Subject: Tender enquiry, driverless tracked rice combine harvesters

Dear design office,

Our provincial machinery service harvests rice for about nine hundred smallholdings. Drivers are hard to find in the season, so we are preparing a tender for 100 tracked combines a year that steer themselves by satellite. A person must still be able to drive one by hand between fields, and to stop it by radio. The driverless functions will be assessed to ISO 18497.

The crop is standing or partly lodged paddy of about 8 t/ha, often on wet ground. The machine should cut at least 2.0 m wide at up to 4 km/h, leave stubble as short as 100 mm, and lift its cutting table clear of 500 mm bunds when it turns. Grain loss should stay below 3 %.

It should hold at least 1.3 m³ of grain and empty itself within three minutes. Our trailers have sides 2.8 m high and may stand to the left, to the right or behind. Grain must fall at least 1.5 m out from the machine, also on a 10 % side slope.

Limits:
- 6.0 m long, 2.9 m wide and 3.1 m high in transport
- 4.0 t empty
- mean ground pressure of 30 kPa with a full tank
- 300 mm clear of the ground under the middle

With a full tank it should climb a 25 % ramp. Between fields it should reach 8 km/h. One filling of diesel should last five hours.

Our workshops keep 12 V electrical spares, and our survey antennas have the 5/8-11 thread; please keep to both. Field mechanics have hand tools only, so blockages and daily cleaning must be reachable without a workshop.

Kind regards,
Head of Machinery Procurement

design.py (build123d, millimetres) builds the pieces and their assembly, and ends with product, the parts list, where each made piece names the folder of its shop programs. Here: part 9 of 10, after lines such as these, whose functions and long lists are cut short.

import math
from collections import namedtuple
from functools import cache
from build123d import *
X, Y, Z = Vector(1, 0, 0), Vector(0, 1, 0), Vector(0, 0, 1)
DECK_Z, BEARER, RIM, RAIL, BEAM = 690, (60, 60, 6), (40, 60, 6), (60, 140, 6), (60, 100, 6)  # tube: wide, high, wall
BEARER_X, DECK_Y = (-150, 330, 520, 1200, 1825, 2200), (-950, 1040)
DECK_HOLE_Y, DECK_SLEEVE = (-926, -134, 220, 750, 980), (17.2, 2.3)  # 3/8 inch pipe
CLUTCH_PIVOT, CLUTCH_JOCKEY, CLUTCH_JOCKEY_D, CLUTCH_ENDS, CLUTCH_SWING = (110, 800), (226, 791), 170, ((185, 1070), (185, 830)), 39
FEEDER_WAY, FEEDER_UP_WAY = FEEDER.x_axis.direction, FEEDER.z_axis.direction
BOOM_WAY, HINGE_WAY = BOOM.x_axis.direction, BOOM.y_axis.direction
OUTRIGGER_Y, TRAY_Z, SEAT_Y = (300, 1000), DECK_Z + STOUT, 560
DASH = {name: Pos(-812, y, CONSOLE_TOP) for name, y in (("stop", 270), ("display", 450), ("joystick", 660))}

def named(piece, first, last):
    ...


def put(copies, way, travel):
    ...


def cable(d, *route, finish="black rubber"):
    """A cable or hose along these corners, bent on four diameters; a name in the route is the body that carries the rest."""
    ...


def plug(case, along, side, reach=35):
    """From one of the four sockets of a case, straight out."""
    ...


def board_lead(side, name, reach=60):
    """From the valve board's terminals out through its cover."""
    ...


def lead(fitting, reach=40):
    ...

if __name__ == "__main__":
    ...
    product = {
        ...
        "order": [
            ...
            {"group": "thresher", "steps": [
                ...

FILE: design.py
                {"group": "sieve", "steps": [
                    {"group": "sieve box", "steps": [
                        {"put": ["Sieve side-1"]},
                        put(["Grain pan-1"], Z, 50),
                        put(named("Chaffer fin", 1, 24), Y, 20),
                        put(["Sieve side-2"], Z, 290),
                        put(["Sieve ring-1"], -Y, 40),
                        put(["Sieve ring-2"], Y, 40),
                    ]},
                    {"put": ["@sieve box"]},
                    {"group": "grain sieve", "steps": [
                        {"put": ["Grain sieve-1"]},
                        {"put": named("Clinch nut", 64, 65), "path": [Y * 15, Z * 50]},
                        {"put": named("Clinch nut", 66, 67), "path": [-Y * 15, Z * 50]},
                    ]},
                    put(["@grain sieve"], -Z, 220),
                    put(named("Bolt M6x16", 96, 97), -Y, 40),
                    put(named("Bolt M6x16", 98, 99), Y, 40),
                    put(["Sieve bearing outer-1", "Sieve bearing inner-1"], -Y, 50),
                    put(["Sieve bearing outer-2", "Sieve bearing inner-2"], Y, 50),
                    put(["Eccentric-1"], -Y, 80),
                    put(["Eccentric-2"], Y, 80),
                    {"put": named("Clinch nut", 110, 111), "path": [Y * 15, -X * 200]},
                    {"put": named("Clinch nut", 112, 113), "path": [-Y * 15, -X * 200]},
                    put(["Guide plate-1"], -Y, 20),
                    put(["Guide plate-2"], Y, 20),
                    put(named("Washer M6", 1, 2), -Y, 20),
                    put(named("Washer M6", 3, 4), Y, 20),
                    put(named("Bolt M6x20", 21, 22), -Y, 40),
                    put(named("Bolt M6x20", 23, 24), Y, 40),
                    put(["Guide stud-1"], -Y, 30),
                    put(["Guide stud-2"], Y, 30),
                ]},
                put(["@sieve"], X, 1600),
                put(["Bolt M10x25-17"], -Y, 50),
                put(["Bolt M10x25-18"], Y, 50),
                put(["Sieve shaft-1"], Y, 890),
                put(named("Spring pin 8x70", 1, 2), X, 100),
                put(["Bearing housing-7", "Bearing insert-7"], -Y, 170),
                put(["Bearing housing-8", "Bearing insert-8"], Y, 70),
                put(named("Bolt M10x25", 19, 20), -Y, 50),
                put(named("Bolt M10x25", 21, 22), Y, 50),
                {"put": ["Collar screw-7"], "path": [Z * 16, -Y * 150]},
                {"put": ["Collar screw-8"], "path": [-Z * 16, Y * 300]},
                {"put": ["Straw slide-1"], "path": [-Z * 25, X * 350]},
                put(named("Bolt M8x16", 57, 58), -Y, 80),
                put(named("Bolt M8x16", 59, 60), Y, 80),
                {"put": ["Nut M8-65"], "path": [Y * 13, -Z * 500]},
                {"put": ["Nut M8-66"], "path": [Y * 130, -Z * 450]},
                {"put": ["Nut M8-67"], "path": [-Y * 13, -Z * 500]},
                {"put": ["Nut M8-68"], "path": [-Y * 130, -Z * 450]},
                put(named("Service door", 4, 5), -Y, 70),
                put(named("Hand knob", 1, 4), -Y, 40),
                {"group": "concave 1", "steps": [
                    {"put": ["Concave-1"]},
                    put(named("Rub bar", 1, 8), Z, 370),
                    put(named("Concave rib", 1, 2), -Z, 270),
                ]},
                put(["@concave 1"], Z, 410),
                {"group": "concave 2", "steps": [
                    {"put": ["Concave-2"]},
                    put(named("Rub bar", 9, 16), Z, 370),
                    put(named("Concave rib", 3, 4), -Z, 270),
                ]},
                put(["@concave 2"], Z, 410),
                {"group": "concave 3", "steps": [
                    {"put": ["Concave-3"]},
                    put(named("Rub bar", 17, 24), Z, 370),
                    put(named("Concave rib", 5, 6), -Z, 270),
                ]},
                put(["@concave 3"], Z, 410),
                put(named("Bolt M8x16", 61, 72), Z, 40),
                {"group": "rotor", "steps": [
                    {"put": ["Rotor tube-1"]},
                    put(["Rotor nose-1"], X, 1980),
                    put(["Rotor tail-1"], X, 60),
                    put(named("Rotor disc", 1, 3), X, 1590),
                    put(named("Nut bar", 15, 17), Z, 50),
                    put(named("Nut bar", 18, 20), (0, -0.866, 0.5), 110),
                    put(named("Nut bar", 21, 23), (0, -0.866, -0.5), 110),
                    put(named("Nut bar", 24, 26), -Z, 50),
                    put(named("Nut bar", 27, 29), (0, 0.866, -0.5), 110),
                    put(named("Nut bar", 30, 32), (0, 0.866, 0.5), 110),
                    put(["Feed cone-1"], -X, 410),
                    put(named("Cone flight", 1, 2), -X, 390),
                    {"group": "peg bar 1", "steps": [
                        {"put": ["Peg bar-1"]},
                        put(named("Peg", 1, 10), Z, 60),
                    ]},
                    put(["@peg bar 1"], Z, 40),
                    put(named("Bolt M12x45", 13, 15), Z, 70),
                    {"group": "peg bar 2", "steps": [
                        {"put": ["Peg bar-2"]},
                        put(named("Peg", 11, 20), (0, -0.866, 0.5), 70),
                    ]},
                    put(["@peg bar 2"], (0, -0.866, 0.5), 80),
                    put(named("Bolt M12x45", 16, 18), (0, -0.866, 0.5), 80),
                    {"group": "peg bar 3", "steps": [
                        {"put": ["Peg bar-3"]},
                        put(named("Peg", 21, 30), (0, -0.866, -0.5), 70),
                    ]},
                    put(["@peg bar 3"], (0, -0.866, -0.5), 80),
                    put(named("Bolt M12x45", 19, 21), (0, -0.866, -0.5), 80),
                    {"group": "peg bar 4", "steps": [
                        {"put": ["Peg bar-4"]},
                        put(named("Peg", 31, 40), -Z, 60),
                    ]},
                    put(["@peg bar 4"], -Z, 40),
                    put(named("Bolt M12x45", 22, 24), -Z, 70),
                    {"group": "peg bar 5", "steps": [
                        {"put": ["Peg bar-5"]},
                        put(named("Peg", 41, 50), (0, 0.866, -0.5), 70),
                    ]},
                    put(["@peg bar 5"], (0, 0.866, -0.5), 80),
                    put(named("Bolt M12x45", 25, 27), (0, 0.866, -0.5), 80),
                    {"group": "peg bar 6", "steps": [
                        {"put": ["Peg bar-6"]},
                        put(named("Peg", 51, 60), (0, 0.866, 0.5), 70),
                    ]},
                    put(["@peg bar 6"], (0, 0.866, 0.5), 80),
                    put(named("Bolt M12x45", 28, 30), (0, 0.866, 0.5), 80),
                    put(["Key 12x56-3"], Z, 40),
                ]},
                put(["@rotor"], Z, 860),
                put(["Rotor gearbox-1", "Rotor gearbox input-1", "Rotor gearbox output-1"], -X, 120),
                put(named("Bolt M12x30", 9, 12), -X, 60),
                put(["Bearing housing-9", "Bearing insert-9"], X, 60),
                put(named("Bolt M10x30", 5, 6), X, 60),
                {"put": ["Nut M10-11"], "path": [-X * 21, Z * 550]},
                {"put": ["Nut M10-12"], "path": [-X * 21, Z * 550]},
                put(["Collar screw-9"], Z, 30),
                {"put": ["Key 8x56-1"], "path": [X * 25, Z * 1200]},
                put(["Pulley 280x3B-1"], Y, 110),
                put(["Set screw-5"], -Z, 150),
                {"group": "clutch", "steps": [
                    {"group": "clutch arm", "steps": [
                        {"put": ["Clutch arm-1"]},
                        put(["Clutch hub-1"], -Y, 40),
                        put(["Clutch stud-2"], -Y, 20),
                    ]},
                    {"put": ["@clutch arm"]},
                    put(["Clutch jockey pulley-1", "Clutch jockey spindle-1"], Y, 20),
                    put(["Bolt M12x80-1"], Y, 100),
                    put(["Clutch ram barrel-1", "Clutch ram rod-1"], -Y, 60),
                    put(["Pin circlip-1"], -Y, 20),
                ]},
                put(["@clutch"], Y, 80),
                put(["Pin circlip-2"], Y, 20),
                put(["Pin circlip-3"], Y, 20),
            ]},
            put(["@thresher"], -Y, 1130),
            {"put": ["Bolt M10x90-5"], "path": [Z * 96, -Y * 200]},
            {"put": ["Bolt M10x90-6"], "path": [Z * 217, FEEDER_UP_WAY * 1400]},
            {"put": ["Bolt M10x90-7"], "path": [Z * 96, -Y * 200]},
            {"put": ["Bolt M10x90-8"], "path": [Z * 96, Y * 1300]},

            {"put": ["Bolt M10x90-9"], "path": [Z * 96, -Y * 200]},
            {"put": ["Bolt M10x90-10"], "path": [Z * 96, X * 150]},
            put(named("Nut M10", 13, 18), -Z, 30),
            put(["Lift ram barrel-1", "Lift ram rod-1"], (-0.9979, 0, -0.0645), 360),
            put(["Ram pin 80-1"], -Y, 110),
            {"put": ["Pin circlip-4"], "path": [Y * 11, Z * 1500]},
            {"group": "feeder", "steps": [
                {"group": "feeder housing", "steps": [
                    {"put": ["Feeder floor-1"]},
                    put(named("Feeder side", 1, 2), Z, 640),
                    put(["Feeder roof-1"], FEEDER_UP_WAY, 640),
                    put(["Feeder flange-1"], -Z, 30),
                    put(["Feeder flange-2"], Z, 580),
                    put(named("Feeder gusset", 1, 2), Z, 580),
                    put(named("Feeder gusset", 3, 4), -Z, 120),
                    put(["Jockey bracket-8"], -Y, 20),
                    put(["Feeder beam-1"], Y, 690),
                    put(named("Ram lug", 1, 2), -FEEDER_UP_WAY, 80),
                    put(["Pivot ring-1"], -Y, 30),
                    put(["Pivot ring-2"], Y, 30),
                    put(["Feeder doubler-1"], -Y, 50),
                    put(["Feeder doubler-2"], Y, 50),
                    put(named("Cover post", 15, 17), -Y, 20),
                ]},
                {"put": ["@feeder housing"]},
                {"put": ["Clinch nut-9"], "path": [-FEEDER_UP_WAY * 15, -FEEDER_WAY * 500]},
                {"put": ["Clinch nut-10"], "path": [-FEEDER_UP_WAY * 15, -FEEDER_WAY * 500]},
                {"put": ["Clinch nut-11"], "path": [-FEEDER_UP_WAY * 14, X * 750]},
                {"put": ["Clinch nut-12"], "path": [-FEEDER_UP_WAY * 14, X * 750]},
                {"put": named("Clinch nut", 68, 69), "path": [-Y * 15, -FEEDER_WAY * 800]},
                put(named("Ram stop", 1, 2), Y, 20),
                put(named("Hand knob", 17, 18), Y, 60),
                put(["Pivot bush-1"], -Y, 50),
                put(["Pivot bush-2"], Y, 50),
                put(named("Grease nipple", 1, 2), -X, 40),
                put(["Trunnion-1"], -Y, 50),
                put(["Trunnion-2"], Y, 50),
                {"group": "feeder drum", "steps": [
                    {"put": ["Feeder drum shaft-1"]},
                    put(named("Feeder drum disc", 1, 2), Y, 620),
                    put(["Feeder drum tube-1"], Y, 620),
                ]},
                put(["@feeder drum"], -X, 150),
                put(["Bearing housing-10", "Bearing insert-10"], -Y, 60),
                put(["Bearing housing-11", "Bearing insert-11"], Y, 60),
                put(named("Bolt M10x30", 7, 8), -Y, 60),
                put(named("Bolt M10x30", 9, 10), Y, 60),
                {"put": ["Nut M10-19"], "path": [Y * 21, -X * 100]},
                {"put": ["Nut M10-20"], "path": [Y * 21, -X * 100]},
                {"put": ["Nut M10-21"], "path": [-Y * 21, -X * 100]},
                {"put": ["Nut M10-22"], "path": [-Y * 21, -X * 100]},
                put(["Collar screw-10"], -X, 30),
                put(["Collar screw-11"], X, 30),
            ]},
            put(["@feeder"], -X, 1000),
            put(named("Spring pin 8x40", 9, 10), -Y, 110),
            {"put": named("Spring pin 8x40", 11, 12), "path": [Y * 45, -X * 1350]},
            {"put": ["Sprocket 27T-1"], "path": [Y * 200, -FEEDER_WAY * 730, FEEDER_UP_WAY * 1400]},
            {"put": ["Sprocket 27T-2"], "path": [-Y * 200, -FEEDER_WAY * 730, FEEDER_UP_WAY * 1400]},
            {"group": "feeder shaft", "steps": [
                {"put": ["Feeder shaft-1"]},
                put(named("Key", 6, 7), X, 30),
            ]},
            put(["@feeder shaft"], -Y, 640),
            {"put": ["Set screw-6"], "path": [-Z * 72, -FEEDER_WAY * 1450]},
            {"put": ["Set screw-7"], "path": [-Z * 72, -FEEDER_WAY * 1450]},
            put(["Bearing housing-12", "Bearing insert-12"], -Y, 170),
            {"put": ["Bearing housing-13", "Bearing insert-13"], "path": [Y * 42, -X * 1400]},
            {"put": ["Collar screw-12"], "path": [Z * 16, -Y * 150]},
            {"put": ["Collar screw-13"], "path": [-Z * 16, X * 2150]},
            put(named("Bolt M10x40", 1, 2), -Y, 90),
            {"put": ["Bolt M10x40-3"], "path": [Y * 46, -X * 1300]},
            {"put": ["Bolt M10x40-4"], "path": [Y * 46, X * 2150]},
            {"put": ["Feeder chain-1"], "in_place": "wound"},
            {"put": ["Feeder chain-2"], "in_place": "wound"},
            put(["Slat-4"], -FEEDER_WAY, 1330),
            {"put": ["Bolt M6x16-47"], "path": [FEEDER_UP_WAY * 57, -FEEDER_WAY * 1300]},
            {"put": ["Bolt M6x16-48"], "path": [FEEDER_UP_WAY * 57, -FEEDER_WAY * 1300]},
            put(["Slat-3"], -FEEDER_WAY, 940),
            {"put": ["Bolt M6x16-45"], "path": [FEEDER_UP_WAY * 57, -FEEDER_WAY * 950]},
            {"put": ["Bolt M6x16-46"], "path": [FEEDER_UP_WAY * 57, -FEEDER_WAY * 950]},
            put(["Slat-2"], -FEEDER_WAY, 560),
            {"put": ["Bolt M6x16-43"], "path": [FEEDER_UP_WAY * 57, -FEEDER_WAY * 550]},
            {"put": ["Bolt M6x16-44"], "path": [FEEDER_UP_WAY * 57, -FEEDER_WAY * 550]},
            put(["Slat-1"], -X, 160),
            {"put": ["Bolt M6x16-41"], "path": [FEEDER_UP_WAY * 57, -FEEDER_WAY * 150]},
            {"put": ["Bolt M6x16-42"], "path": [FEEDER_UP_WAY * 57, -FEEDER_WAY * 150]},
            put(["Slat-5"], -FEEDER_WAY, 1280),
            {"put": ["Bolt M6x16-49"], "path": [-FEEDER_UP_WAY * 26, -FEEDER_WAY * 1450]},
            {"put": ["Bolt M6x16-50"], "path": [-FEEDER_UP_WAY * 26, -FEEDER_WAY * 1450]},
            put(["Slat-6"], -FEEDER_WAY, 890),
            {"put": ["Bolt M6x16-51"], "path": [-FEEDER_UP_WAY * 26, -FEEDER_WAY * 1050]},
            {"put": ["Bolt M6x16-52"], "path": [-FEEDER_UP_WAY * 26, -FEEDER_WAY * 1050]},
            put(["Slat-7"], -FEEDER_WAY, 500),
            {"put": ["Bolt M6x16-53"], "path": [-FEEDER_UP_WAY * 26, -FEEDER_WAY * 650]},
            {"put": ["Bolt M6x16-54"], "path": [-FEEDER_UP_WAY * 26, -FEEDER_WAY * 650]},
            put(["Slat-8"], -FEEDER_WAY, 120),
            {"put": ["Bolt M6x16-55"], "path": [-FEEDER_UP_WAY * 26, -FEEDER_WAY * 250]},
            {"put": ["Bolt M6x16-56"], "path": [-FEEDER_UP_WAY * 26, -FEEDER_WAY * 250]},
            put(["Feeder lid-1"], FEEDER_UP_WAY, 30),
            put(named("Bolt M6x16", 57, 60), FEEDER_UP_WAY, 210),
            put(["Ram pin 80-2"], Y, 110),
            put(["Pin circlip-5"], -Y, 20),
            {"group": "header", "steps": [
                {"group": "header frame", "steps": [
                    {"put": ["Header trough-1"]},
                    put(["Cutter bar-1"], -Z, 30),
                    put(["Lower header beam-1"], Z, 440),
                    put(["Nut bar-2"], -Z, 220),
                    put(["Nut bar-3"], X, 100),
                    put(["Nut bar-4"], -Z, 220),
                    put(["Nut bar-5"], X, 100),
                    put(named("Floor rib", 1, 5), -Z, 200),
                    put(["Middle plate-1"], X, 70),
                    put(named("Header wall", 1, 2), Z, 630),
                    put(named("Short post", 1, 3), Z, 380),
                    put(["Upper header beam-1"], Z, 80),
                    put(named("Deck sleeve", 19, 22), X, 80),
                    put(named("Pivot ear", 1, 2), Z, 100),
                    put(named("Divider", 1, 2), (-0.2988, -0.7071, 0.6409), 930),
                    put(["Wall stud-1"], -Y, 20),
                    put(["Wall stud-2"], Y, 20),
                    put(named("Jockey bracket", 9, 10), Y, 20),
                    put(named("Cover post", 18, 20), Y, 20),
                    put(["Bell bracket-1"], -Z, 40),
                    put(["Bell post-1"], -Z, 90),
                ]},
                {"put": ["@header frame"]},
                put(["Guard-1"], -X, 60),
                put(["Guard-2"], Z, 50),
                put(["Guard-3"], Z, 50),
                put(["Guard-4"], Z, 50),
                put(["Guard-5"], Z, 50),
                put(["Guard-6"], Z, 50),
                put(["Guard-7"], Z, 50),
                put(["Guard-8"], Z, 50),
                put(["Guard-9"], Z, 50),
                put(["Guard-10"], Z, 50),
                put(["Guard-11"], Z, 50),
                put(["Guard-12"], Z, 50),
                put(["Guard-13"], Z, 50),
                put(["Guard-14"], -X, 200),
                {"put": ["Bolt M10x25-33"], "path": [Z * 36, -X * 600]},
                put(named("Bolt M10x25", 34, 59), Z, 60),
                {"put": ["Bolt M10x25-60"], "path": [Z * 36, -X * 600]},
                {"group": "knife", "steps": [
                    {"put": ["Knife back-1"]},
                    put(["Knife head-1"], Z, 20),
                    put(["Knife section-1"], Z, 20),
                    put(["Knife section-2"], Z, 30),
                    put(["Knife section-3"], Z, 30),
                    put(["Knife section-4"], Z, 30),
                    put(["Knife section-5"], Z, 30),
                    put(["Knife section-6"], Z, 30),
                    put(["Knife section-7"], Z, 30),
                    put(["Knife section-8"], Z, 30),
                    put(["Knife section-9"], Z, 30),
                    put(["Knife section-10"], Z, 30),
                    put(["Knife section-11"], Z, 30),
                    put(["Knife section-12"], Z, 30),
                    put(["Knife section-13"], Z, 30),
                    put(["Knife section-14"], Z, 30),
                    put(["Knife section-15"], Z, 30),
                    put(["Knife section-16"], Z, 30),
                    put(["Knife section-17"], Z, 30),
                    put(["Knife section-18"], Z, 30),
                    put(["Knife section-19"], Z, 30),
                    put(["Knife section-20"], Z, 30),
                    put(["Knife section-21"], Z, 30),
                    put(["Knife section-22"], Z, 30),
                    put(["Knife section-23"], Z, 30),
                    put(["Knife section-24"], Z, 30),
                    put(["Knife section-25"], Z, 30),
                    put(["Knife section-26"], Z, 30),
                    put(["Knife section-27"], Z, 30),
                    put(named("Rivet", 1, 54), Z, 30),
                ]},
                put(["@knife"], -Y, 2160),
                {"group": "bell crank", "steps": [
                    {"put": ["Bell crank-1"]},
                    put(["Bush-1"], -Z, 40),
                    put(["Knife roller-1"], -Z, 40),
                ]},
                {"put": ["@bell crank"], "path": [Z * 40, -Y * 100]},
                {"put": ["Post circlip-1"], "path": [Z * 11, -Y * 150]},
                {"group": "header auger", "steps": [
                    {"group": "auger drum", "steps": [
                        {"put": ["Auger stub-1"]},
                        put(named("Drive disc", 1, 2), Y, 370),
                        put(["Auger drum-1"], Y, 2330),
                        put(["Drum cap-2"], -Y, 820),
                        put(["Right flight-1"], Y, 400),
                        put(["Right flight-2"], Y, 490),
                        put(["Right flight-3"], -Y, 1730),
                        put(["Right flight-4"], -Y, 1500),
                        put(["Right flight-5"], -Y, 1270),
                        put(["Right flight-6"], -Y, 1040),
                        put(["Left flight-1"], -Y, 280),
                        {"put": named("Clinch nut", 70, 71), "path": [(-13.2, 0, -7), -Y * 750]},
                        {"put": named("Clinch nut", 72, 73), "path": [(-13.2, 0, 7), -Y * 750]},
                    ]},
                    {"put": ["@auger drum"]},
                    put(["Bush-2"], -Y, 820),
                    {"group": "finger crank", "steps": [
                        {"put": ["Finger pin-1"]},
                        put(["Finger hub-1"], Y, 530),
                        put(["Finger hub-2"], Y, 490),
                        put(["Finger hub-3"], Y, 440),
                        put(["Finger hub-4"], Y, 400),
                        put(["Finger hub-5"], Y, 350),
                        put(["Finger hub-6"], Y, 310),
                        put(["Finger hub-7"], Y, 260),
                        put(["Finger hub-8"], Y, 220),
                        put(["Finger hub-9"], Y, 170),
                        put(["Finger hub-10"], Y, 130),
                        put(["Finger hub-11"], Y, 80),
                        put(["Crank web-1"], -Y, 30),
                        put(["Crank web-2"], Y, 30),
                        put(["Plain stub-1"], Y, 30),
                        put(["Keyed stub-2"], -Y, 30),
                    ]},
                    put(["@finger crank"], -Y, 110),
                    put(["Drum cap-1"], -Y, 100),
                    put(["Bush-3"], -Y, 100),
                    put(["Bolt M6x16-11"], (0.5, 0, -0.866), 40),
                    put(["Bolt M6x16-12"], -X, 40),
                    put(["Bolt M6x16-13"], (0.5, 0, 0.866), 40),
                    put(["Finger guide-1"], (0.7071, 0, -0.7071), 40),
                    put(["Finger guide-2"], (-0.7071, 0, -0.7071), 40),
                    put(["Finger guide-3"], (-0.7071, 0, 0.7071), 40),
                    put(["Finger guide-4"], (0.7071, 0, 0.7071), 40),
                    put(["Finger guide-5"], (0.7071, 0, -0.7071), 40),
                    put(["Finger guide-6"], (-0.7071, 0, -0.7071), 40),
                    put(["Finger guide-7"], (-0.7071, 0, 0.7071), 40),
                    put(["Finger guide-8"], (0.7071, 0, 0.7071), 40),
                    put(["Finger guide-9"], (0.7071, 0, -0.7071), 40),
                    put(["Finger guide-10"], (-0.7071, 0, -0.7071), 40),
                    put(["Finger guide-11"], (-0.7071, 0, 0.7071), 40),
                    put(["Finger-1"], (0.8192, 0, -0.5735), 210),
                    put(["Finger-2"], (-0.4962, 0, -0.8682), 150),
                    put(["Finger-3"], (-0.4962, 0, 0.8682), 150),
                    put(["Finger-4"], (0.8192, 0, 0.5735), 210),
                    put(["Finger-5"], (0.8192, 0, -0.5735), 210),
                    put(["Finger-6"], (-0.4962, 0, -0.8682), 150),
                    put(["Finger-7"], (-0.4962, 0, 0.8682), 150),
                    put(["Finger-8"], (0.8192, 0, 0.5735), 210),
                    put(["Finger-9"], (0.8192, 0, -0.5735), 210),
                    put(["Finger-10"], (-0.4962, 0, -0.8682), 150),
                    put(["Finger-11"], (-0.4962, 0, 0.8682), 150),
                    put(["Bolt M6x16-104"], (0.5, 0, -0.866), 70),
                    put(["Bolt M6x16-105"], -X, 40),
                    put(["Bolt M6x16-106"], (0.5, 0, 0.866), 70),
                    put(["Drum cover-1"], X, 50),
                    put(named("Bolt M6x16", 100, 101), (0.8829, 0, 0.4695), 60),
                    put(named("Bolt M6x16", 102, 103), (0.8829, 0, -0.4695), 60),
                    put(["Bearing pad-7"], -Y, 80),
                    put(["Bearing pad-8"], Y, 160),
                ]},
                put(["@header auger"], Z, 620),
                put(["Bearing housing-14", "Bearing insert-14"], Y, 150),
                put(named("Bolt M10x25", 23, 24), Y, 50),
                put(["Collar screw-14"], -Z, 30),
                put(["Key-8"], X, 30),
                put(["Crank anchor-1"], -Y, 60),
                put(named("Bolt M10x25", 25, 26), -Y, 50),
                put(["Set screw-8"], Z, 30),
                put(["Bearing housing-20", "Bearing insert-20"], X, 110),
                {"put": ["Bolt M10x25-31"], "path": [-Y * 42, X * 150]},
                {"put": ["Bolt M10x25-32"], "path": [-Y * 42, Z * 700]},
                put(["Sprocket 21T-1"], -Z, 200),
                {"group": "countershaft", "steps": [
                    {"put": ["Countershaft-1"]},
                    put(["Key-9"], X, 30),
                ]},
                put(["@countershaft"], -Y, 2180),
                put(["Set screw-9"], Z, 70),
                put(["Bearing housing-15", "Bearing insert-15"], -Y, 150),
                put(["Bearing housing-16", "Bearing insert-16"], Y, 100),
                put(named("Bolt M10x30", 11, 12), -Y, 60),
                put(named("Bolt M10x30", 13, 14), Y, 60),
                {"put": ["Nut M10-23"], "path": [Y * 21, -Z * 150]},
                {"put": ["Nut M10-24"], "path": [Y * 21, Z * 750]},
                {"put": ["Nut M10-25"], "path": [-Y * 21, -Z * 150]},
                {"put": ["Nut M10-26"], "path": [-Y * 21, Z * 750]},
                put(["Collar screw-15"], Z, 30),
                put(["Collar screw-16"], -Z, 30),
                {"put": ["Collar screw-20"], "path": [-X * 16, -Z * 150]},
                put(["Key-10"], X, 30),
                put(["Knife crank-1"], -Y, 60),
                put(["Set screw-10"], Z, 30),
                put(["Ball spacer-1"], -Y, 20),
                put(["Ball spacer-2"], Z, 20),
                {"group": "pitman", "steps": [
                    {"put": ["Pitman-1"]},
                    put(["Jam nut-3"], (1, 0, 0.0023), 60),
                    put(["Jam nut-4"], (-1, 0, -0.0023), 60),
                    put(["Rod end-1", "Rod end ball-1"], X, 50),
                    put(["Rod end-2", "Rod end ball-2"], -X, 50),
                ]},
                put(["@pitman"], Z, 120),
                put(["Bolt M16x45-1"], -Y, 70),
                put(["Bolt M16x45-2"], Z, 70),
                put(["Key-11"], X, 30),
                put(["Sprocket 15T-1"], Y, 60),
                put(["Set screw-11"], -Z, 30),
                {"put": ["Key-12"], "path": [X * 17, Z * 550]},
                put(["Sprocket 42T-1"], Y, 110),
                put(["Set screw-12"], -Z, 30),
                {"put": ["Key-13"], "path": [X * 17, Z * 550]},
                put(["Sprocket 15T-3"], Y, 60),
                put(["Set screw-13"], -Z, 30),
                {"group": "reel arms", "steps": [
                    {"group": "arm frame", "steps": [
                        {"put": ["Arm tube-1"]},
                        put(["Left reel arm-1"], Y, 2320),
                        put(["Right reel arm-1"], Y, 70),
                        put(["Wall stud-3"], -Y, 70),
                        put(["Wall stud-4"], Y, 70),
                        put(named("Cover post", 21, 22), Y, 60),
                    ]},
                    {"put": ["@arm frame"]},
                    put(["Bush-4"], -Y, 40),
                    put(["Bush-5"], Y, 40),
                ]},
                put(["@reel arms"], Z, 240),
                put(["Left pivot pin-1"], -Y, 60),
                put(["Right pivot pin-1"], Y, 60),
                put(named("Bolt M8x16", 9, 11), -Y, 40),
                put(named("Bolt M8x16", 12, 14), Y, 40),
                {"group": "reel idler", "steps": [
                    {"put": ["Idler hub-1"]},
                    put(["Plate wheel 30T-1"], Y, 80),
                    put(["Plate wheel 17T-1"], Y, 40),
                    put(["Idler bearing outer-1", "Idler bearing inner-1"], -Y, 40),
                    put(["Idler bearing outer-2", "Idler bearing inner-2"], Y, 40),
                ]},
                put(["@reel idler"], Y, 90),
                put(["Idler circlip-1"], Y, 20),
                {"group": "reel", "steps": [
                    {"group": "reel frame", "steps": [
                        {"put": ["Reel tube-1"]},
                        put(["Left reel stub-1"], -Y, 90),
                        put(["Right reel stub-1"], Y, 90),
                        put(["Spider-1"], -Y, 140),
                        put(["Spider-2"], Y, 240),
                    ]},
                    {"put": ["@reel frame"]},
                    put(["Bush-6"], -Y, 40),
                    put(["Bush-7"], Y, 40),
                    put(["Bush-8"], -Y, 40),
                    put(["Bush-9"], Y, 40),
                    put(["Bush-10"], -Y, 40),
                    put(["Bush-11"], Y, 40),
                    put(["Bush-12"], -Y, 40),
                    put(["Bush-13"], Y, 40),
                    put(["Bush-14"], -Y, 40),
                    put(["Bush-15"], Y, 40),
                    {"group": "tine bar 1", "steps": [
                        {"put": ["Tine bar-1"]},
                        put(["Bar crank-1"], Y, 30),
                        put(["Crank pin-1"], Y, 30),
                    ]},
                    put(["@tine bar 1"], Y, 2110),
                    {"group": "tine bar 2", "steps": [
                        {"put": ["Tine bar-2"]},
                        put(["Bar crank-2"], Y, 30),
                        put(["Crank pin-2"], Y, 30),
                    ]},
                    put(["@tine bar 2"], Y, 2110),
                    {"group": "tine bar 3", "steps": [
                        {"put": ["Tine bar-3"]},
                        put(["Bar crank-3"], Y, 30),
                        put(["Crank pin-3"], Y, 30),
                    ]},
                    put(["@tine bar 3"], Y, 2110),
                    {"group": "tine bar 4", "steps": [
                        {"put": ["Tine bar-4"]},
                        put(["Bar crank-4"], Y, 30),
                        put(["Crank pin-4"], Y, 30),
                    ]},
                    put(["@tine bar 4"], Y, 2110),
                    {"group": "tine bar 5", "steps": [
                        {"put": ["Tine bar-5"]},
                        put(["Bar crank-5"], Y, 30),
                        put(["Crank pin-5"], Y, 30),
                    ]},
                    put(["@tine bar 5"], Y, 2110),
                    put(named("Spring pin 8x40", 3, 7), Z, 70),
                    put(named("Tine", 1, 35), Z, 1110),
                    put(named("Bolt M8x45", 1, 35), -X, 120),
                    put(named("Nut M8", 1, 35), X, 40),
                    put(["Bar plug-1"], -Y, 40),
                    put(["Bar plug-2"], Y, 40),
                    put(["Bar plug-3"], -Y, 40),
                    put(["Bar plug-4"], Y, 40),
                    put(["Bar plug-5"], -Y, 40),
                    put(["Bar plug-6"], Y, 40),
                    put(["Bar plug-7"], -Y, 40),
                    put(["Bar plug-8"], Y, 40),
                    put(["Bar plug-9"], -Y, 40),
                    put(["Bar plug-10"], Y, 40),
                    put(["Eccentric spider-1"], Y, 190),
                    put(["Reel eccentric-1"], Y, 190),
                ]},
                put(["@reel"], -X, 590),
                put(["Bearing housing-17", "Bearing insert-17"], -Y, 60),
                put(["Bearing housing-18", "Bearing insert-18"], Y, 160),
                put(["Collar screw-17"], -X, 30),
                {"put": ["Collar screw-18"], "path": [X * 16, Y * 150]},
                put(named("Bolt M10x30", 15, 16), -Y, 60),
                {"put": ["Nut M10-27"], "path": [Y * 21, X * 1100]},
                {"put": ["Nut M10-28"], "path": [Y * 21, Z * 450]},
                {"put": ["Washer M10-1"], "path": [-Y * 12, X * 1100]},
                {"put": ["Washer M10-2"], "path": [-Y * 12, Z * 450]},
                put(named("Bolt M10x65", 1, 2), Y, 90),
                {"put": ["Nut M10-29"], "path": [-Y * 21, X * 1100]},
                {"put": ["Nut M10-30"], "path": [-Y * 21, Z * 450]},
                put(["Key-14"], X, 30),
                put(["Sprocket 42T-2"], Y, 60),
                put(["Set screw-14"], Z, 30),
                put(["Reel ram barrel-1", "Reel ram rod-1"], -Y, 70),
                put(["Reel ram barrel-2", "Reel ram rod-2"], Y, 70),
                put(["Pin circlip-6"], -Y, 20),
                put(["Pin circlip-7"], Y, 20),
                put(["Pin circlip-8"], -Y, 20),
                put(["Pin circlip-9"], Y, 20),
                {"put": ["Nut bar-6"], "path": [(-77.8, 0, -54.5), Y * 200]},
                put(["Flat jockey pulley-3", "Flat jockey spindle-3"], Y, 20),
                put(["Bolt M12x80-9"], Y, 100),
                {"put": ["Auger chain-1"], "in_place": "wound"},
                put(["Nut bar-7"], (0.9659, 0, -0.2588), 170),
                put(["Jockey spacer-5"], Y, 20),
                put(["Flat jockey pulley-4", "Flat jockey spindle-4"], Y, 20),
                put(["Bolt M12x130-1"], Y, 150),
                {"put": ["Idler chain-1"], "in_place": "wound"},
                {"put": ["Reel chain-1"], "in_place": "wound"},
                put(["Chain guard-1"], Y, 120),
                put(named("Cover screw", 1, 3), Y, 40),
                {"put": ["Clinch nut-114", "Clinch nut-116"], "path": [Y * 15, Z * 1200]},
                {"put": ["Clinch nut-115"], "path": [Y * 15, FEEDER_UP_WAY * 1300]},
                put(["Pitman guard-1"], -Y, 190),
                put(named("Bolt M6x16", 14, 16), -Y, 40),
                put(["Reel guard-1"], Z, 210),
                put(named("Cover screw", 4, 5), Y, 40),
            ]},
            put(["@header"], -X, 110),
            put(["Bolt M12x80-2"], X, 110),
            {"put": ["Bolt M12x80-3"], "path": [X * 97, Z * 1300]},
            {"put": ["Bolt M12x80-4"], "path": [X * 97, -Z * 350]},
            {"put": ["Bolt M12x80-5"], "path": [X * 97, Z * 1300]},
            put(["Key-15"], X, 30),
            put(["Sprocket 15T-2"], -Y, 120),
            put(["Set screw-15"], Z, 50),
            put(["Nut bar-8"], (-0.5736, 0, 0.8192), 180),
            put(["Jockey spacer-4"], -Y, 20),
            put(["Flat jockey pulley-2", "Flat jockey spindle-2"], -Y, 20),
            put(["Bolt M12x130-2"], -Y, 150),
            {"put": ["Header chain-1"], "in_place": "wound"},
            put(named("Key", 16, 17), X, 290),
            put(["Key 8x56-2"], X, 1780),
            put(["Pulley 200x3B-1"], -Y, 130),
            put(["Key 8x56-3"], X, 2040),
            put(["Pulley 200x3B-2"], -Y, 130),
            {"put": ["Nut bar-9"], "path": [(122.2, 0, 44.5), -Y * 400]},
            put(["Jockey pulley 3B-2", "Jockey spindle 3B-2"], -Y, 20),
            put(["Bolt M12x80-6"], -Y, 100),
            {"put": ["Rotor belt-1"], "in_place": "wound"},
            {"put": ["Key-18"], "path": [X * 17, Z * 1250]},
            put(["Pulley 224x1B-4"], -Y, 120),
            put(["Set screw-16"], Z, 30),
            put(["Key-19"], X, 30),
            put(["Pulley 224x1B-5"], -Y, 120),
            put(["Set screw-17"], Z, 30),
            {"put": ["Nut bar-10"], "path": [Z * 130, -Y * 400]},
            put(["Jockey pulley 1B-3", "Jockey spindle 1B-3"], -Y, 20),
            put(["Bolt M12x80-8"], -Y, 100),
            {"put": ["Tailings belt-1"], "in_place": "wound"},
            put(["Pulley 125x2B-1"], -Y, 70),
            put(["Post circlip-2"], -Y, 30),
            {"put": ["Key 8x56-4"], "path": [X * 25, -Y * 350]},
            put(["Pulley 280x2B-1"], -Y, 90),
            {"put": ["Set screw-18"], "path": [-Z * 22, -X * 2850]},
            put(["Nut bar-11"], (-0.9397, 0, 0.342), 130),
            put(["Jockey spacer-1"], -Y, 20),
            put(["Flat jockey pulley-1", "Flat jockey spindle-1"], -Y, 20),
            put(["Bolt M12x130-3"], -Y, 150),
            {"put": ["Feeder belt-1"], "in_place": "wound"},
            put(["Pulley 112x1B-1"], -Y, 70),
            put(["Set screw-19"], Z, 70),
            {"put": ["Key-20"], "path": [X * 17, Z * 1250]},
            put(["Pulley 224x1B-1"], -Y, 70),
            put(["Set screw-20"], Z, 130),
            {"put": ["Nut bar-12"], "path": [-Z * 100, -Y * 400]},
            put(["Jockey spacer-2"], -Y, 20),
            put(["Jockey pulley 1B-2", "Jockey spindle 1B-2"], -Y, 20),
            put(["Bolt M12x130-4"], -Y, 150),
            {"put": ["Grain belt-1"], "in_place": "wound"},
            put(["Key-21"], X, 30),
            put(["Pulley 112x1B-2"], -Y, 70),
            put(["Set screw-21"], Z, 70),
            put(["Key-22"], X, 30),
            put(["Pulley 224x1B-2"], -Y, 70),
            {"put": ["Set screw-22"], "path": [Z * 22, -Y * 300]},
            {"put": ["Nut bar-13"], "path": [(-22.6, 0, 128), -Y * 400]},
            put(["Jockey spacer-3"], -Y, 20),
            put(["Jockey pulley 1B-4", "Jockey spindle 1B-4"], -Y, 20),
            put(["Bolt M12x130-5"], -Y, 150),
            {"put": ["Sieve belt-1"], "in_place": "wound"},
            put(["Feeder cover-1"], Z, 850),
            put(named("Cover screw", 6, 8), -Y, 40),
            {"group": "thresher lid", "steps": [
                {"group": "lid shell", "steps": [
                    {"put": ["Thresher lid-1"]},
                    put(named("Lid end", 1, 2), -Z, 310),
                    put(named("Lid rib", 1, 2), Z, 300),
                    put(["Deck sleeve-23"], Z, 310),
                    put(["Lid rail-1"], Z, 310),
                    put(["Rest post-1"], Z, 20),
                    put(["Cradle-1"], Z, 20),
                ]},
                {"put": ["@lid shell"]},
                put(["Cradle pad-1"], Z, 110),
                put(named("Lid vane", 1, 7), -Z, 310),
                put(named("Bolt M8x16", 15, 28), Z, 40),
                put(named("Nut M8", 36, 49), -Z, 30),
            ]},
            put(["@thresher lid"], Z, 20),
            {"put": ["Hand knob-31"], "path": [Z * 31, -Y * 400]},
            put(["Hand knob-32"], Z, 320),
            {"put": ["Hand knob-33"], "path": [Z * 31, -Y * 400]},
            put(["Hand knob-34"], Z, 320),
            {"put": ["Hand knob-35"], "path": [Z * 31, -Y * 400]},
            put(["Hand knob-36"], Z, 320),
            {"group": "grain tank", "steps": [
                {"group": "tank shell", "steps": [
                    {"put": ["Tank floor-1"]},
                    put(["Clinch nut-74"], (0, 0.5878, 0.809), 530),
                    put(["Clinch nut-75"], (0, -0.5878, 0.809), 530),
                    put(["Tank front-1"], Z, 510),
                    put(["Tank back-1"], Z, 510),
                    {"put": ["Clinch nut-13"], "path": [X * 14, Z * 700]},
                    {"put": ["Clinch nut-14"], "path": [X * 14, Z * 700]},
                    {"put": ["Clinch nut-15"], "path": [X * 14, Z * 700]},
                    {"put": ["Clinch nut-16"], "path": [-X * 14, Z * 850]},
                    {"put": ["Clinch nut-17"], "path": [-X * 14, Z * 850]},
                    {"put": ["Clinch nut-18"], "path": [-X * 14, Z * 850]},
                    {"put": ["Clinch nut-19"], "path": [-X * 14, Z * 850]},
                    put(["Auger roof-1"], Z, 1190),
                    put(named("Tank foot", 1, 4), Z, 1420),
                    put(["Tank beam-1"], Z, 480),
                    {"put": ["Deck sleeve-17"], "path": [-X * 70, Z * 500]},
                    {"put": ["Deck sleeve-18"], "path": [-X * 70, Z * 500]},
                    put(["Tank left side-1"], Z, 1190),
                    {"group": "tank roof", "steps": [
                        {"put": ["Tank roof-1"]},
                        put(named("Clinch nut", 20, 23), -Z, 20),
                    ]},
                    put(["@tank roof"], Z, 1410),
                    put(["Outlet tube-1"], X, 70),
                    put(["Tube flange-1"], X, 30),
                    put(["Antenna stud-1"], Z, 20),
                    put(["Camera arm-1"], Y, 280),
                ]},
                {"put": ["@tank shell"]},
                put(["Riser seal-1"], -Y, 20),
                put(["Tank door-1"], -Z, 70),
                put(["Hand knob-19"], (0, -0.5878, -0.809), 60),
                put(["Hand knob-20"], (0, 0.5878, -0.809), 60),
                put(["Rear node-1"], X, 70),
                put(named("Bolt M6x16", 61, 62), X, 90),
                put(["Unloading gearbox-1", "Unloading gearbox input-1", "Unloading gearbox output-1"], Z, 1350),
                put(named("Bolt M12x30", 13, 16), X, 50),
                put(["Key-23"], X, 40),
                put(["Pulley 224x1B-3"], -Y, 80),
                put(["Set screw-23"], -Z, 130),
                {"group": "tank auger", "steps": [
                    {"put": ["Tank auger shaft-1"]},
                    put(["Flight 180-1"], -X, 1490),
                    put(["Flight 180-2"], -X, 1310),
                    put(["Flight 180-3"], -X, 1140),
                    put(["Flight 180-4"], -X, 960),
                    put(["Flight 180-5"], -X, 790),
                    put(["Flight 180-6"], -X, 610),
                    put(["Flight 180-7"], -X, 440),
                    put(["Flight 180-8"], -X, 260),
                    put(named("Key", 24, 25), Z, 30),
                ]},
                put(["@tank auger"], X, 70),
                {"group": "foot elbow", "steps": [
                    {"put": ["Elbow-3"]},
                    put(["Mitre case-3", *named("Mitre gear", 5, 6)], -Y, 190),
                    put(named("Bolt M6x20", 9, 12), -Y, 40),
                ]},
                put(["@foot elbow"], X, 150),
                {"put": ["Bolt M8x25-9"], "path": [-X * 40, Z * 1300]},
                {"put": ["Bolt M8x25-10"], "path": [-X * 40, Z * 1300]},
                {"put": ["Bolt M8x25-11"], "path": [-X * 40, -Z * 100]},
                {"put": ["Bolt M8x25-12"], "path": [-X * 40, -Z * 100]},
            ]},
            {"put": ["@grain tank"], "path": [Y * 18, Z * 140, X * 200, Y * 1300]},
            put(named("Bolt M10x90", 11, 14), -Z, 110),
            put(named("Nut M10", 31, 32), Z, 30),
            {"put": ["Nut M10-33"], "path": [Z * 62, X * 500]},
            put(["Nut M10-34"], Z, 30),
            {"put": ["Bolt M10x30-19"], "path": [-X * 47, -Z * 750]},
            {"put": ["Bolt M10x30-20"], "path": [-X * 47, Z * 25, Y * 1200]},
            put(["Nut bar-14"], Z, 150),
            put(["Jockey pulley 1B-1", "Jockey spindle 1B-1"], Z, 190),
            {"put": ["Bolt M12x80-10"], "path": [-Y * 98, Z * 1250]},
            {"put": ["Threshing belt-1"], "in_place": "wound"},
            {"put": ["Unloading belt-1"], "in_place": "wound"},
            put(["Belt guard-1"], Z, 490),
            put(named("Bolt M8x16", 75, 78), Z, 40),
            {"group": "upright auger", "steps": [
                {"put": ["Upright auger shaft-1"]},
                put(["Flight 180-9"], Z, 1320),
                put(["Flight 180-10"], Z, 1150),
                put(["Flight 180-11"], Z, 970),
                put(["Flight 180-12"], Z, 800),
                put(["Flight 180-13"], Z, 620),
                put(["Flight 180-14"], Z, 450),
                put(["Flight 180-15"], Z, 270),
                put(named("Key", 26, 27), X, 30),
            ]},
            put(["@upright auger"], Z, 60),
            {"group": "upright", "steps": [
                {"put": ["Upright tube-1"]},
                put(["Column foot-1"], Z, 1000),
                put(["Slew shelf-1"], Z, 30),
            ]},
            put(["@upright"], Z, 1480),
            {"put": ["Bolt M8x25-13"], "path": [Z * 40, X * 150]},
            {"put": ["Bolt M8x25-14"], "path": [Z * 40, Y * 750]},
            {"put": ["Bolt M8x25-15"], "path": [Z * 40, Y * 750]},
            {"put": ["Bolt M8x25-16"], "path": [Z * 40, -Y * 25, X * 350]},
            put(named("Bolt M10x90", 1, 2), X, 120),
            put(named("Bolt M10x25", 29, 30), X, 50),
            {"put": ["Nut M10-35"], "path": [-X * 211, FEEDER_UP_WAY * 650]},
            {"put": ["Nut M10-36"], "path": [-X * 211, FEEDER_UP_WAY * 650]},
            {"put": ["Slew motor-1", "Slew motor shaft-1"], "path": [-Z * 200, -X * 11, Y * 1100]},
            put(named("Bolt M8x25", 27, 29), Z, 130),
            {"put": ["Key-28"], "path": [(-15.1, -7.7, 0), Z * 600]},
            put(["Slew pinion-1"], Z, 60),
            {"put": ["Set screw-2"], "path": [(10, -19.6, 0), X * 400]},
            {"group": "turret", "steps": [
                {"group": "turret tube", "steps": [
                    {"put": ["Turret tube-1"]},
                    put(["Ram shelf-1"], Z, 390),
                    put(named("Foot lug", 1, 2), Z, 20),
                    put(["Ring gear-1"], -Z, 40),
                    put(["Tube flange-2"], Z, 30),
                ]},
                {"put": ["@turret tube"]},
                put(["Swivel inner-1", "Swivel outer-1"], -Z, 20),
                {"put": ["Bolt M8x25-30"], "path": [-Z * 35, Y * 150]},
                {"put": ["Bolt M8x25-31"], "path": [-Z * 35, Y * 100]},
                {"put": ["Bolt M8x25-32"], "path": [-Z * 35, -Y * 200]},
                {"put": ["Bolt M8x25-33"], "path": [-Z * 35, -Y * 150]},
            ]},
            put(["@turret"], Z, 120),
            {"put": ["Bolt M8x16-29"], "path": [Z * 31, Y * 750]},
            {"put": ["Bolt M8x16-30"], "path": [Z * 31, Y * 750]},
            {"put": ["Bolt M8x16-31"], "path": [Z * 18, -Y * 73, Z * 650]},
            {"put": ["Bolt M8x16-32"], "path": [Z * 31, X * 150]},
            {"put": ["Pinion guard-1"], "path": [Z * 163, Y * 950]},
            put(named("Bolt M8x16", 73, 74), Z, 140),
            {"group": "head elbow", "steps": [
                {"put": ["Elbow-4"]},
                put(["Mitre case-4", *named("Mitre gear", 7, 8)], (-0.9563, -0.2924, 0), 190),
                put(named("Bolt M6x20", 13, 16), (-0.9563, -0.2924, 0), 40),
            ]},
            put(["@head elbow"], Z, 150),
            {"put": ["Bolt M8x25-17"], "path": [-Z * 40, Y * 750]},
            {"put": ["Bolt M8x25-18"], "path": [-Z * 40, Y * 750]},
            {"put": ["Bolt M8x25-19"], "path": [-Z * 40, -Y * 1750]},
            {"put": ["Bolt M8x25-20"], "path": [-Z * 40, -Y * 1700]},
            {"group": "hinge auger", "steps": [
                {"put": ["Keyed stub-1"]},
                put(["Flight 180-16"], HINGE_WAY, 290),
                put(named("Key", 29, 30), Z, 30),
            ]},
            put(["@hinge auger"], HINGE_WAY, 70),
            put(["Swivel outer-2", "Swivel inner-2"], HINGE_WAY, 230),
            {"put": ["Bolt M8x25-34"], "path": [HINGE_WAY * 35, -X * 4700]},
            {"put": ["Bolt M8x25-35"], "path": [HINGE_WAY * 35, X * 150]},
            {"put": ["Bolt M8x25-36"], "path": [HINGE_WAY * 35, Z * 100]},
            {"put": ["Bolt M8x25-37"], "path": [HINGE_WAY * 35, Z * 100]},
            {"group": "boom elbow", "steps": [
                {"put": ["Elbow-5"]},
                put(["Mitre case-5", *named("Mitre gear", 9, 10)], (0.0284, 0.0087, -0.9996), 190),
                put(named("Bolt M6x20", 17, 20), (0.0284, 0.0087, -0.9996), 40),
            ]},
            put(["@boom elbow"], HINGE_WAY, 150),
            {"put": ["Bolt M8x25-38"], "path": [-HINGE_WAY * 35, -X * 4700]},
            {"put": ["Bolt M8x25-39"], "path": [-HINGE_WAY * 35, Z * 100]},
            {"put": ["Bolt M8x25-40"], "path": [-HINGE_WAY * 35, Z * 100]},
            {"put": ["Bolt M8x25-41"], "path": [-HINGE_WAY * 35, X * 150]},
            {"group": "boom", "steps": [
                {"group": "inner boom", "steps": [
                    {"put": ["Boom tube-1"]},
                    put(["Root flange-1"], BOOM_WAY, 1570),
                    put(["Lever web-1"], (-0.0284, -0.0087, 0.9996), 170),
                    put(named("Lever lug", 1, 2), (-0.0284, -0.0087, 0.9996), 250),
                    put(["Tube flange-3"], BOOM_WAY, 30),
                ]},
                {"put": ["@inner boom"]},
                {"group": "boom auger", "steps": [
                    {"put": ["Boom auger shaft-1"]},
                    put(["Flight 180-17"], BOOM_WAY, 1710),
                    put(["Flight 180-18"], BOOM_WAY, 1530),
                    put(["Flight 180-19"], BOOM_WAY, 1360),
                    put(["Flight 180-20"], BOOM_WAY, 1180),
                    put(["Flight 180-21"], BOOM_WAY, 1010),
                    put(["Flight 180-22"], BOOM_WAY, 830),
                    put(["Flight 180-23"], BOOM_WAY, 660),
                    put(["Flight 180-24"], BOOM_WAY, 480),
                    put(["Flight 180-25"], BOOM_WAY, 310),
                    put(["Key-1"], Z, 30),
                ]},
                put(["@boom auger"], BOOM_WAY, 1740),
                {"group": "hanger", "steps": [
                    {"put": ["Hanger-1"]},
                    put(["Bush-16"], -BOOM_WAY, 40),
                ]},
                put(["@hanger"], BOOM_WAY, 100),
                {"group": "spout auger", "steps": [
                    {"put": ["Spout auger shaft-1"]},
                    put(["Plain stub-2"], BOOM_WAY, 80),
                    put(["Spout auger flighting-1"], BOOM_WAY, 2070),
                ]},
                put(["@spout auger"], BOOM_WAY, 80),
                put(["Spring pin 8x40-8"], (-0.0284, -0.0087, 0.9996), 180),
                {"group": "outer boom", "steps": [
                    {"put": ["Spout tube-1"]},
                    put(["Tube flange-4"], BOOM_WAY, 1850),
                    put(["Spout back-1"], BOOM_WAY, 30),
                    put(["Spout-1"], (-0.0284, -0.0087, 0.9996), 380),
                    put(["Spout front-1"], (0.0284, 0.0087, -0.9996), 380),
                ]},
                put(["@outer boom"], BOOM_WAY, 2180),
                put(["Bolt M8x45-36"], BOOM_WAY, 80),
                {"put": ["Bolt M8x45-37"], "path": [BOOM_WAY * 55, -Z * 300]},
                {"put": ["Bolt M8x45-38"], "path": [BOOM_WAY * 55, -Z * 300]},
                put(["Bolt M8x45-39"], BOOM_WAY, 130),
                {"put": ["Nut M8-50"], "path": [-BOOM_WAY * 19, Z * 150]},
                {"put": ["Nut M8-51"], "path": [-BOOM_WAY * 20, Y * 650]},
                {"put": ["Nut M8-52"], "path": [-BOOM_WAY * 20, X * 1600]},
                {"put": ["Nut M8-53"], "path": [-BOOM_WAY * 19, Z * 150]},
                {"put": ["Boom band-1"], "in_place": "wound"},
                put(["Bearing housing-19", "Bearing insert-19"], BOOM_WAY, 60),
                put(named("Bolt M10x30", 17, 18), BOOM_WAY, 60),
                {"put": ["Nut M10-37"], "path": [-BOOM_WAY * 21, -Z * 300]},
                {"put": ["Nut M10-38"], "path": [-BOOM_WAY * 21, -Z * 300]},
                put(["Collar screw-19"], (-0.0284, -0.0087, 0.9996), 30),
            ]},
            {"put": ["@boom"], "path": [BOOM_WAY * 127, (-16, -5, 550)]},
            {"put": ["Bolt M8x25-21"], "path": [BOOM_WAY * 40, -Z * 2150]},
            {"put": ["Bolt M8x25-22"], "path": [BOOM_WAY * 40, Z * 100]},
            {"put": ["Bolt M8x25-23"], "path": [BOOM_WAY * 40, Z * 100]},
            {"put": ["Bolt M8x25-24"], "path": [BOOM_WAY * 40, -Z * 2150]},
            {"put": ["Boom ram barrel-1", "Boom ram rod-1"], "path": [BOOM_WAY * 66, (-237, -72, 655)]},
            {"put": ["Ram pin 80-3"], "path": [HINGE_WAY * 95, X * 250]},
            {"put": ["Pin circlip-10"], "path": [-HINGE_WAY * 11, FEEDER_UP_WAY * 750]},
            put(["Ram pin 80-4"], -HINGE_WAY, 140),
            {"put": ["Pin circlip-11"], "path": [HINGE_WAY * 11, -FEEDER_UP_WAY * 950]},
            put(["Spout lamp-1"], BOOM_WAY, 30),
            {"put": ["Bolt M8x16-33"], "path": [-BOOM_WAY * 32, -Z * 200, -Y * 350]},
            {"group": "bonnet", "steps": [
                {"group": "bonnet shell", "steps": [
                    {"put": ["Bonnet-1"]},
                    put(["Side console-1"], Z, 510),
                    put(["Seat bearer-1"], Y, 780),
                    put(["Antenna mast-1"], Z, 20),
                    put(["Antenna stud-2"], Z, 20),
                ]},
                {"put": ["@bonnet shell"]},
                {"put": ["Clinch nut-24"], "path": [Z * 14, Y * 950]},
                {"put": ["Clinch nut-25"], "path": [Z * 14, Y * 950]},
                put(named("Clinch nut", 26, 27), Z, 20),
                put(named("Clinch nut", 28, 31), -Z, 20),
                put(named("Clinch nut", 76, 77), X, 820),
                put([*named("Clinch nut", 78, 79), *named("Clinch nut", 117, 118)], -Z, 460),
                put(["Service door-1"], -X, 70),
                put(["Service door-2"], Z, 70),
                put(named("Hand knob", 21, 22), -X, 40),
                put(named("Hand knob", 23, 24), Z, 40),
                put(named("Lead grommet", 1, 2), Z, 40),
                put(["Seat-1"], Z, 70),
                put(named("Bolt M8x16", 34, 37), -Z, 40),
                put(named("Lever", 1, 2), Z, 20),
                put(named("Bolt M8x16", 38, 39), -Z, 40),
                put(["Air cleaner-1"], Z, 70),
                put(named("Bolt M6x16", 17, 18), Z, 40),
                put(["Pre-cleaner-1"], Z, 50),
            ]},
            put(["@bonnet"], Z, 1150),
            put(["Bolt M6x16-63"], -Z, 80),
            {"put": ["Bolt M6x16-64"], "path": [-Z * 26, Y * 20, -Z * 900]},
            put(named("Bolt M6x16", 65, 66), -Z, 80),
            {"put": ["Bolt M6x16-67"], "path": [-X * 26, Z * 1000]},
            {"put": ["Bolt M6x16-68"], "path": [-X * 26, Z * 1000]},
            {"put": ["Bolt M6x16-69"], "path": [-X * 26, Z * 1000]},
            {"group": "engine screen", "steps": [
                {"put": ["Engine screen-1"]},
                put(named("Clinch nut", 82, 85), -Y, 60),
                put(["Chaff mesh-1"], Y, 20),
                put(named("Hand knob", 27, 30), Y, 40),
            ]},
            put(["@engine screen"], Y, 60),
            put(named("Bolt M6x16", 70, 73), Z, 40),
            put(named("Bolt M6x16", 74, 75), Y, 40),
            put(["Bonnet plug-1"], Z, 40),
            {"put": ["Service door-3"], "path": [Z * 25, Y * 950]},
            put(named("Hand knob", 25, 26), Z, 40),
            {"group": "console", "steps": [
                {"group": "console shell", "steps": [
                    {"put": ["Console-1"]},
                    put(named("Console cheek", 1, 2), Z, 620),
                    put(["Handrail-1"], Z, 20),
                ]},
                {"put": ["@console shell"]},
                {"put": ["Clinch nut-32"], "path": [-X * 14, -Z * 550]},
                {"put": ["Clinch nut-33"], "path": [-X * 14, -Z * 550]},
                {"put": ["Clinch nut-34"], "path": [Z * 14, X * 150]},
                {"put": ["Clinch nut-35"], "path": [Z * 14, X * 150]},
                put(["Stop button-1"], X, 140),
                {"put": ["Bolt M8x16-40"], "path": [-Z * 221, X * 150]},
                put(["Display-1"], X, 150),
                {"put": ["Bolt M8x16-41"], "path": [-Z * 221, X * 150]},
                put(["Joystick-1"], X, 150),
                {"put": ["Bolt M8x16-42"], "path": [-Z * 221, X * 150]},
                {"group": "electrics", "steps": [
                    {"put": ["Electrics panel-1"]},
                    put(named("Clinch nut", 100, 107), X, 70),
                    put(named("Standoff", 1, 4), -X, 30),
                    put(["Valve board-1"], -X, 20),
                    put(named("Board screw", 1, 4), -X, 30),
                    put(["Board cover-1"], -X, 40),
                    put(["Navigation computer-1"], -X, 20),
                    put(["Gyro-1"], -X, 20),
                    put(["Receiver-1"], -X, 20),
                    put(named("Bolt M6x16", 19, 20), -X, 40),
                    put(named("Bolt M6x16", 21, 22), -X, 40),
                    put(named("Bolt M6x16", 23, 24), -X, 40),
                    put(named("Bolt M6x16", 25, 26), -X, 40),
                ]},
                put(["@electrics"], -Z, 570),
                put(named("Bolt M6x16", 76, 77), X, 80),
            ]},
            put(["@console"], FEEDER_UP_WAY, 20),
            put(named("Bolt M6x16", 78, 79), -Z, 80),
            {"put": ["Bolt M8x16-43"], "path": [Z * 31, Y * 1050]},
            put(["Bolt M8x16-44"], Z, 40),
            put(["Nut M8-54"], -Z, 30),
            {"put": ["Nut M8-55"], "path": [-Z * 49, Y * 600]},
            {"group": "canopy", "steps": [
                {"group": "canopy frame", "steps": [
                    {"put": ["Strut foot-1"]},
                    put(named("Strut", 1, 2), Z, 20),
                    put(["Strut stay-1"], Z, 800),
                    put(named("Canopy bar", 1, 2), (0.0819, 0, 0.9966), 20),
                ]},
                {"put": ["@canopy frame"]},
                put(["Canopy-1"], (0.0819, 0, 0.9966), 290),
                put(named("Washer M10", 3, 6), (0.0819, 0, 0.9966), 70),
                put(named("Bolt M10x25", 63, 66), (0.0819, 0, 0.9966), 90),
                put(named("Nut M10", 43, 46), (-0.0819, 0, -0.9966), 70),
            ]},
            put(["@canopy"], Z, 710),
            put(named("Bolt M10x25", 27, 28), Z, 50),
            {"put": ["Nut M10-39"], "path": [-Z * 21, Y * 301, -Z * 1350]},
            put(["Nut M10-40"], -Z, 30),
            put(named("Bolt M10x25", 61, 62), -X, 110),
            {"put": ["Nut M10-41"], "path": [X * 211, Z * 800]},
            {"put": ["Nut M10-42"], "path": [X * 211, Z * 800]},
            put(["Tank lid-1"], Z, 20),
            put(named("Bolt M6x16", 80, 83), Z, 60),
            put(["Antenna-1"], Z, 80),
            {"put": ["Antenna-2"], "path": [Z * 72, -X * 2950]},
            put(["Rear camera-1"], Z, 20),
            {"put": ["Bolt M8x16-45"], "path": [-Z * 31, Y * 400]},
            put(["Fuel tank-1"], X, 440),
            put(["Filler cap-1"], Z, 40),
            put(named("Fuel strap", 1, 2), Z, 1420),
            put(named("Bolt M6x16", 84, 85), X, 500),
            put(named("Bolt M8x16", 46, 47), Z, 40),
            put(named("Nut M8", 56, 57), -Z, 30),
            {"group": "tail", "steps": [
                {"group": "straw hood", "steps": [
                    {"put": ["Straw hood-1"]},
                    put(named("Upper cheek", 1, 2), Z, 550),
                ]},
                {"put": ["@straw hood"]},
                put(["Tail lamp-1"], (0.7853, 0, 0.6192), 30),
                put(["Bolt M8x16-48"], (-0.7853, 0, -0.6192), 40),
            ]},
            put(["@tail"], X, 100),
            put(named("Bolt M6x16", 86, 87), -Y, 40),
            put(named("Bolt M6x16", 88, 89), Y, 40),
            {"put": ["Lower cheek-1"], "path": [-Y * 11, X * 350]},
            {"put": ["Lower cheek-2"], "path": [Y * 25, X * 600]},
            put(named("Bolt M6x16", 27, 28), -Y, 40),
            {"put": ["Bolt M6x16-29"], "path": [Y * 30, X * 350]},
            {"put": ["Bolt M6x16-30"], "path": [Y * 30, X * 350]},
            {"group": "straw chute", "steps": [
                {"put": ["Straw chute-1"]},
                put(named("Chute vane", 1, 4), (0.342, 0, 0.9397), 70),
            ]},
            put(["@straw chute"], -Z, 360),
            put(named("Bolt M8x16", 49, 50), -Y, 40),
            put(named("Bolt M8x16", 51, 52), Y, 40),
            {"put": ["Nut M8-58"], "path": [Y * 19, X * 500]},
            {"put": ["Nut M8-59"], "path": [Y * 19, X * 400]},
            {"put": ["Nut M8-60"], "path": [-Y * 19, X * 500]},
            {"put": ["Nut M8-61"], "path": [-Y * 19, X * 400]},
            {"group": "front hood", "steps": [
                {"group": "hood shell", "steps": [
                    {"put": ["Front hood-1"]},
                    put(["Hood face-1"], Z, 500),
                    put(["Front cover-1"], -Z, 220),
                    put(["Mirror arm-1"], Z, 350),
                ]},
                {"put": ["@hood shell"]},
                put(named("Side lamp", 1, 2), (0, -0.8454, 0.5342), 200),
                put(named("Bolt M8x16", 53, 54), (0, 0.8258, -0.564), 380),
                put(["Latch tongue-1"], Y, 80),
                put(["Lock knob-1"], -Y, 40),
                put(["Nut M8-62"], Y, 40),
            ]},
            {"put": ["@front hood"], "path": [Z * 206, -Y * 1200]},
            put(named("Bolt M8x16", 55, 56), Z, 40),
            {"put": ["Nut M8-63"], "path": [-Z * 19, Y * 1450]},
            {"put": ["Nut M8-64"], "path": [-Z * 19, X * 2550]},
            put(named("Cover screw", 9, 10), -Y, 40),
            {"put": ["Side cover-1"], "path": [Z * 12, -Y * 400]},
            put(["Lock knob-2"], -Y, 40),
            put(["Fore skirt-1"], -Y, 40),
            put(named("Cover screw", 11, 14), -Y, 40),
            put(["Aft skirt-1"], -Y, 180),
            put(named("Cover screw", 15, 18), -Y, 40),
            put(["Right mirror-1"], Z, 50),
            put(["Left mirror-1"], (-0.6, 0, 0.8), 110),
            {"put": ["Track-1"], "in_place": "wound"},
            {"put": ["Track-2"], "in_place": "wound"},
        ],
        "show": [
            {"move": {"crankshaft": 7200, "left sprocket": 540, "right sprocket": 540, "header": -3, "reel arms": 0, "clutch": 0}, "seconds": 2.5, "steady": True},
            {"move": {"crankshaft": 7200, "header": 14, "reel arms": 15, "clutch": CLUTCH_SWING, "boom": 30, "left sprocket": 720}, "seconds": 1.5},
            {"move": {"crankshaft": 7200, "header": 14, "reel arms": 15, "turret": 150}, "seconds": 2},
        ],
        "bends": [["Pan seal-1", "Feeder floor-1"]],
        # Supply: the 12 V 95 Ah battery and the 90 A alternator feed the starter (50 mm2) and the fuse box (16 mm2, 100 A).
        #   Battery, engine and fuse box are earthed to the chassis; all other leads carry their own return.
        #   Guidance rail, 12 V 5 A: computer, receiver and its two antennas, gyro, display, joystick, levers, cameras, header and reel sensors; CAN runs in the same leads.
        #   Power rail, 12 V 50 A, behind the stop relay, which the stop button and the receiver's stop radio hold in:
        #     valve board, 10 A: seven valve coils of 2 A (header, reel, boom, threshing clutch), the steering valve's two clutch coils, unloading clutch;
        #     speed actuator, 6 A, and the transaxle's shift actuator, 4 A, which works at a standstill; the engine's fuel solenoid;
        #     rear node, 30 A: slew motor 13 A and its encoder, boom sensor, lamps;
        #     the brake-release coil, 2 A, through the stop button's contacts: the joystick at rest, the stop button or a dead engine let the springs brake both tracks.
        # Cables and hoses are tied to the frame every 300; ties, lugs and hose ends are not drawn
        "cables": [
            cable(12, (-760, 911, 902), (-760, 860, 930), (-640, 560, 930), (-200, 560, 930), (-200, 300, 940), (-155, 300, 940), finish="red rubber"),
            cable(12, (-760, 671, 902), (-760, 620, 902), (-705, 629, 800), (-705, 629, TRAY_Z + 6)),
            cable(12, (-70, 770, 900), (BEARER_X[0], 770, 900), (BEARER_X[0], DECK_HOLE_Y[4], 800), (BEARER_X[0], DECK_HOLE_Y[4], DECK_Z + 11)),
            cable(8, (-420, 480, 763), (-420, 480, 830), (-280, 510, 830), (-140, 510, 900), (-70, 510, 900)),
            cable(8, (-180, 700, 1060), (-225, 700, 1060), (-225, 700, 860), (-225, 472, 760), *plug("fuses", 1, -1, 60)[::-1], finish="red rubber"),
            cable(8, (-155, 260, 940), (-215, 260, 940), (-290, 400, 820), (-420, 400, 820), (-420, 400, 763), finish="red rubber"),
            cable(8, *plug("fuses", 1, 1), (-545, 472, 860), (-788, 462, 860), (-788, 462, 1010), (-800, 290, 1180), *board_lead(1, "supply")[::-1]),
            cable(6, *plug("fuses", -1, 1), (-545, 408, 880), (-772, 480, 880), (-772, 480, 990), *plug("receiver", -1, 1, 30)[::-1]),
            cable(10, *board_lead(1, "coils"), (-785, 440, 1170), (-768, 460, 1020), (-768, 460, 900), (-720, 440, 830), (-720, 440, 783)),
            cable(6, *plug("receiver", -1, -1), *plug("computer", -1, 1)[::-1]),
            cable(6, *plug("gyro", 1, -1), *board_lead(1, "gyro")[::-1]),
            cable(6, *plug("computer", -1, -1), *board_lead(-1, "computer", 69)[::-1]),
            cable(5, *lead(DASH["stop"]), *board_lead(-1, "stop")[::-1]),
            cable(5, *lead(DASH["display"]), *board_lead(-1, "display", 90)[::-1]),
            cable(5, *lead(DASH["joystick"]), *plug("computer", 1, -1)[::-1]),
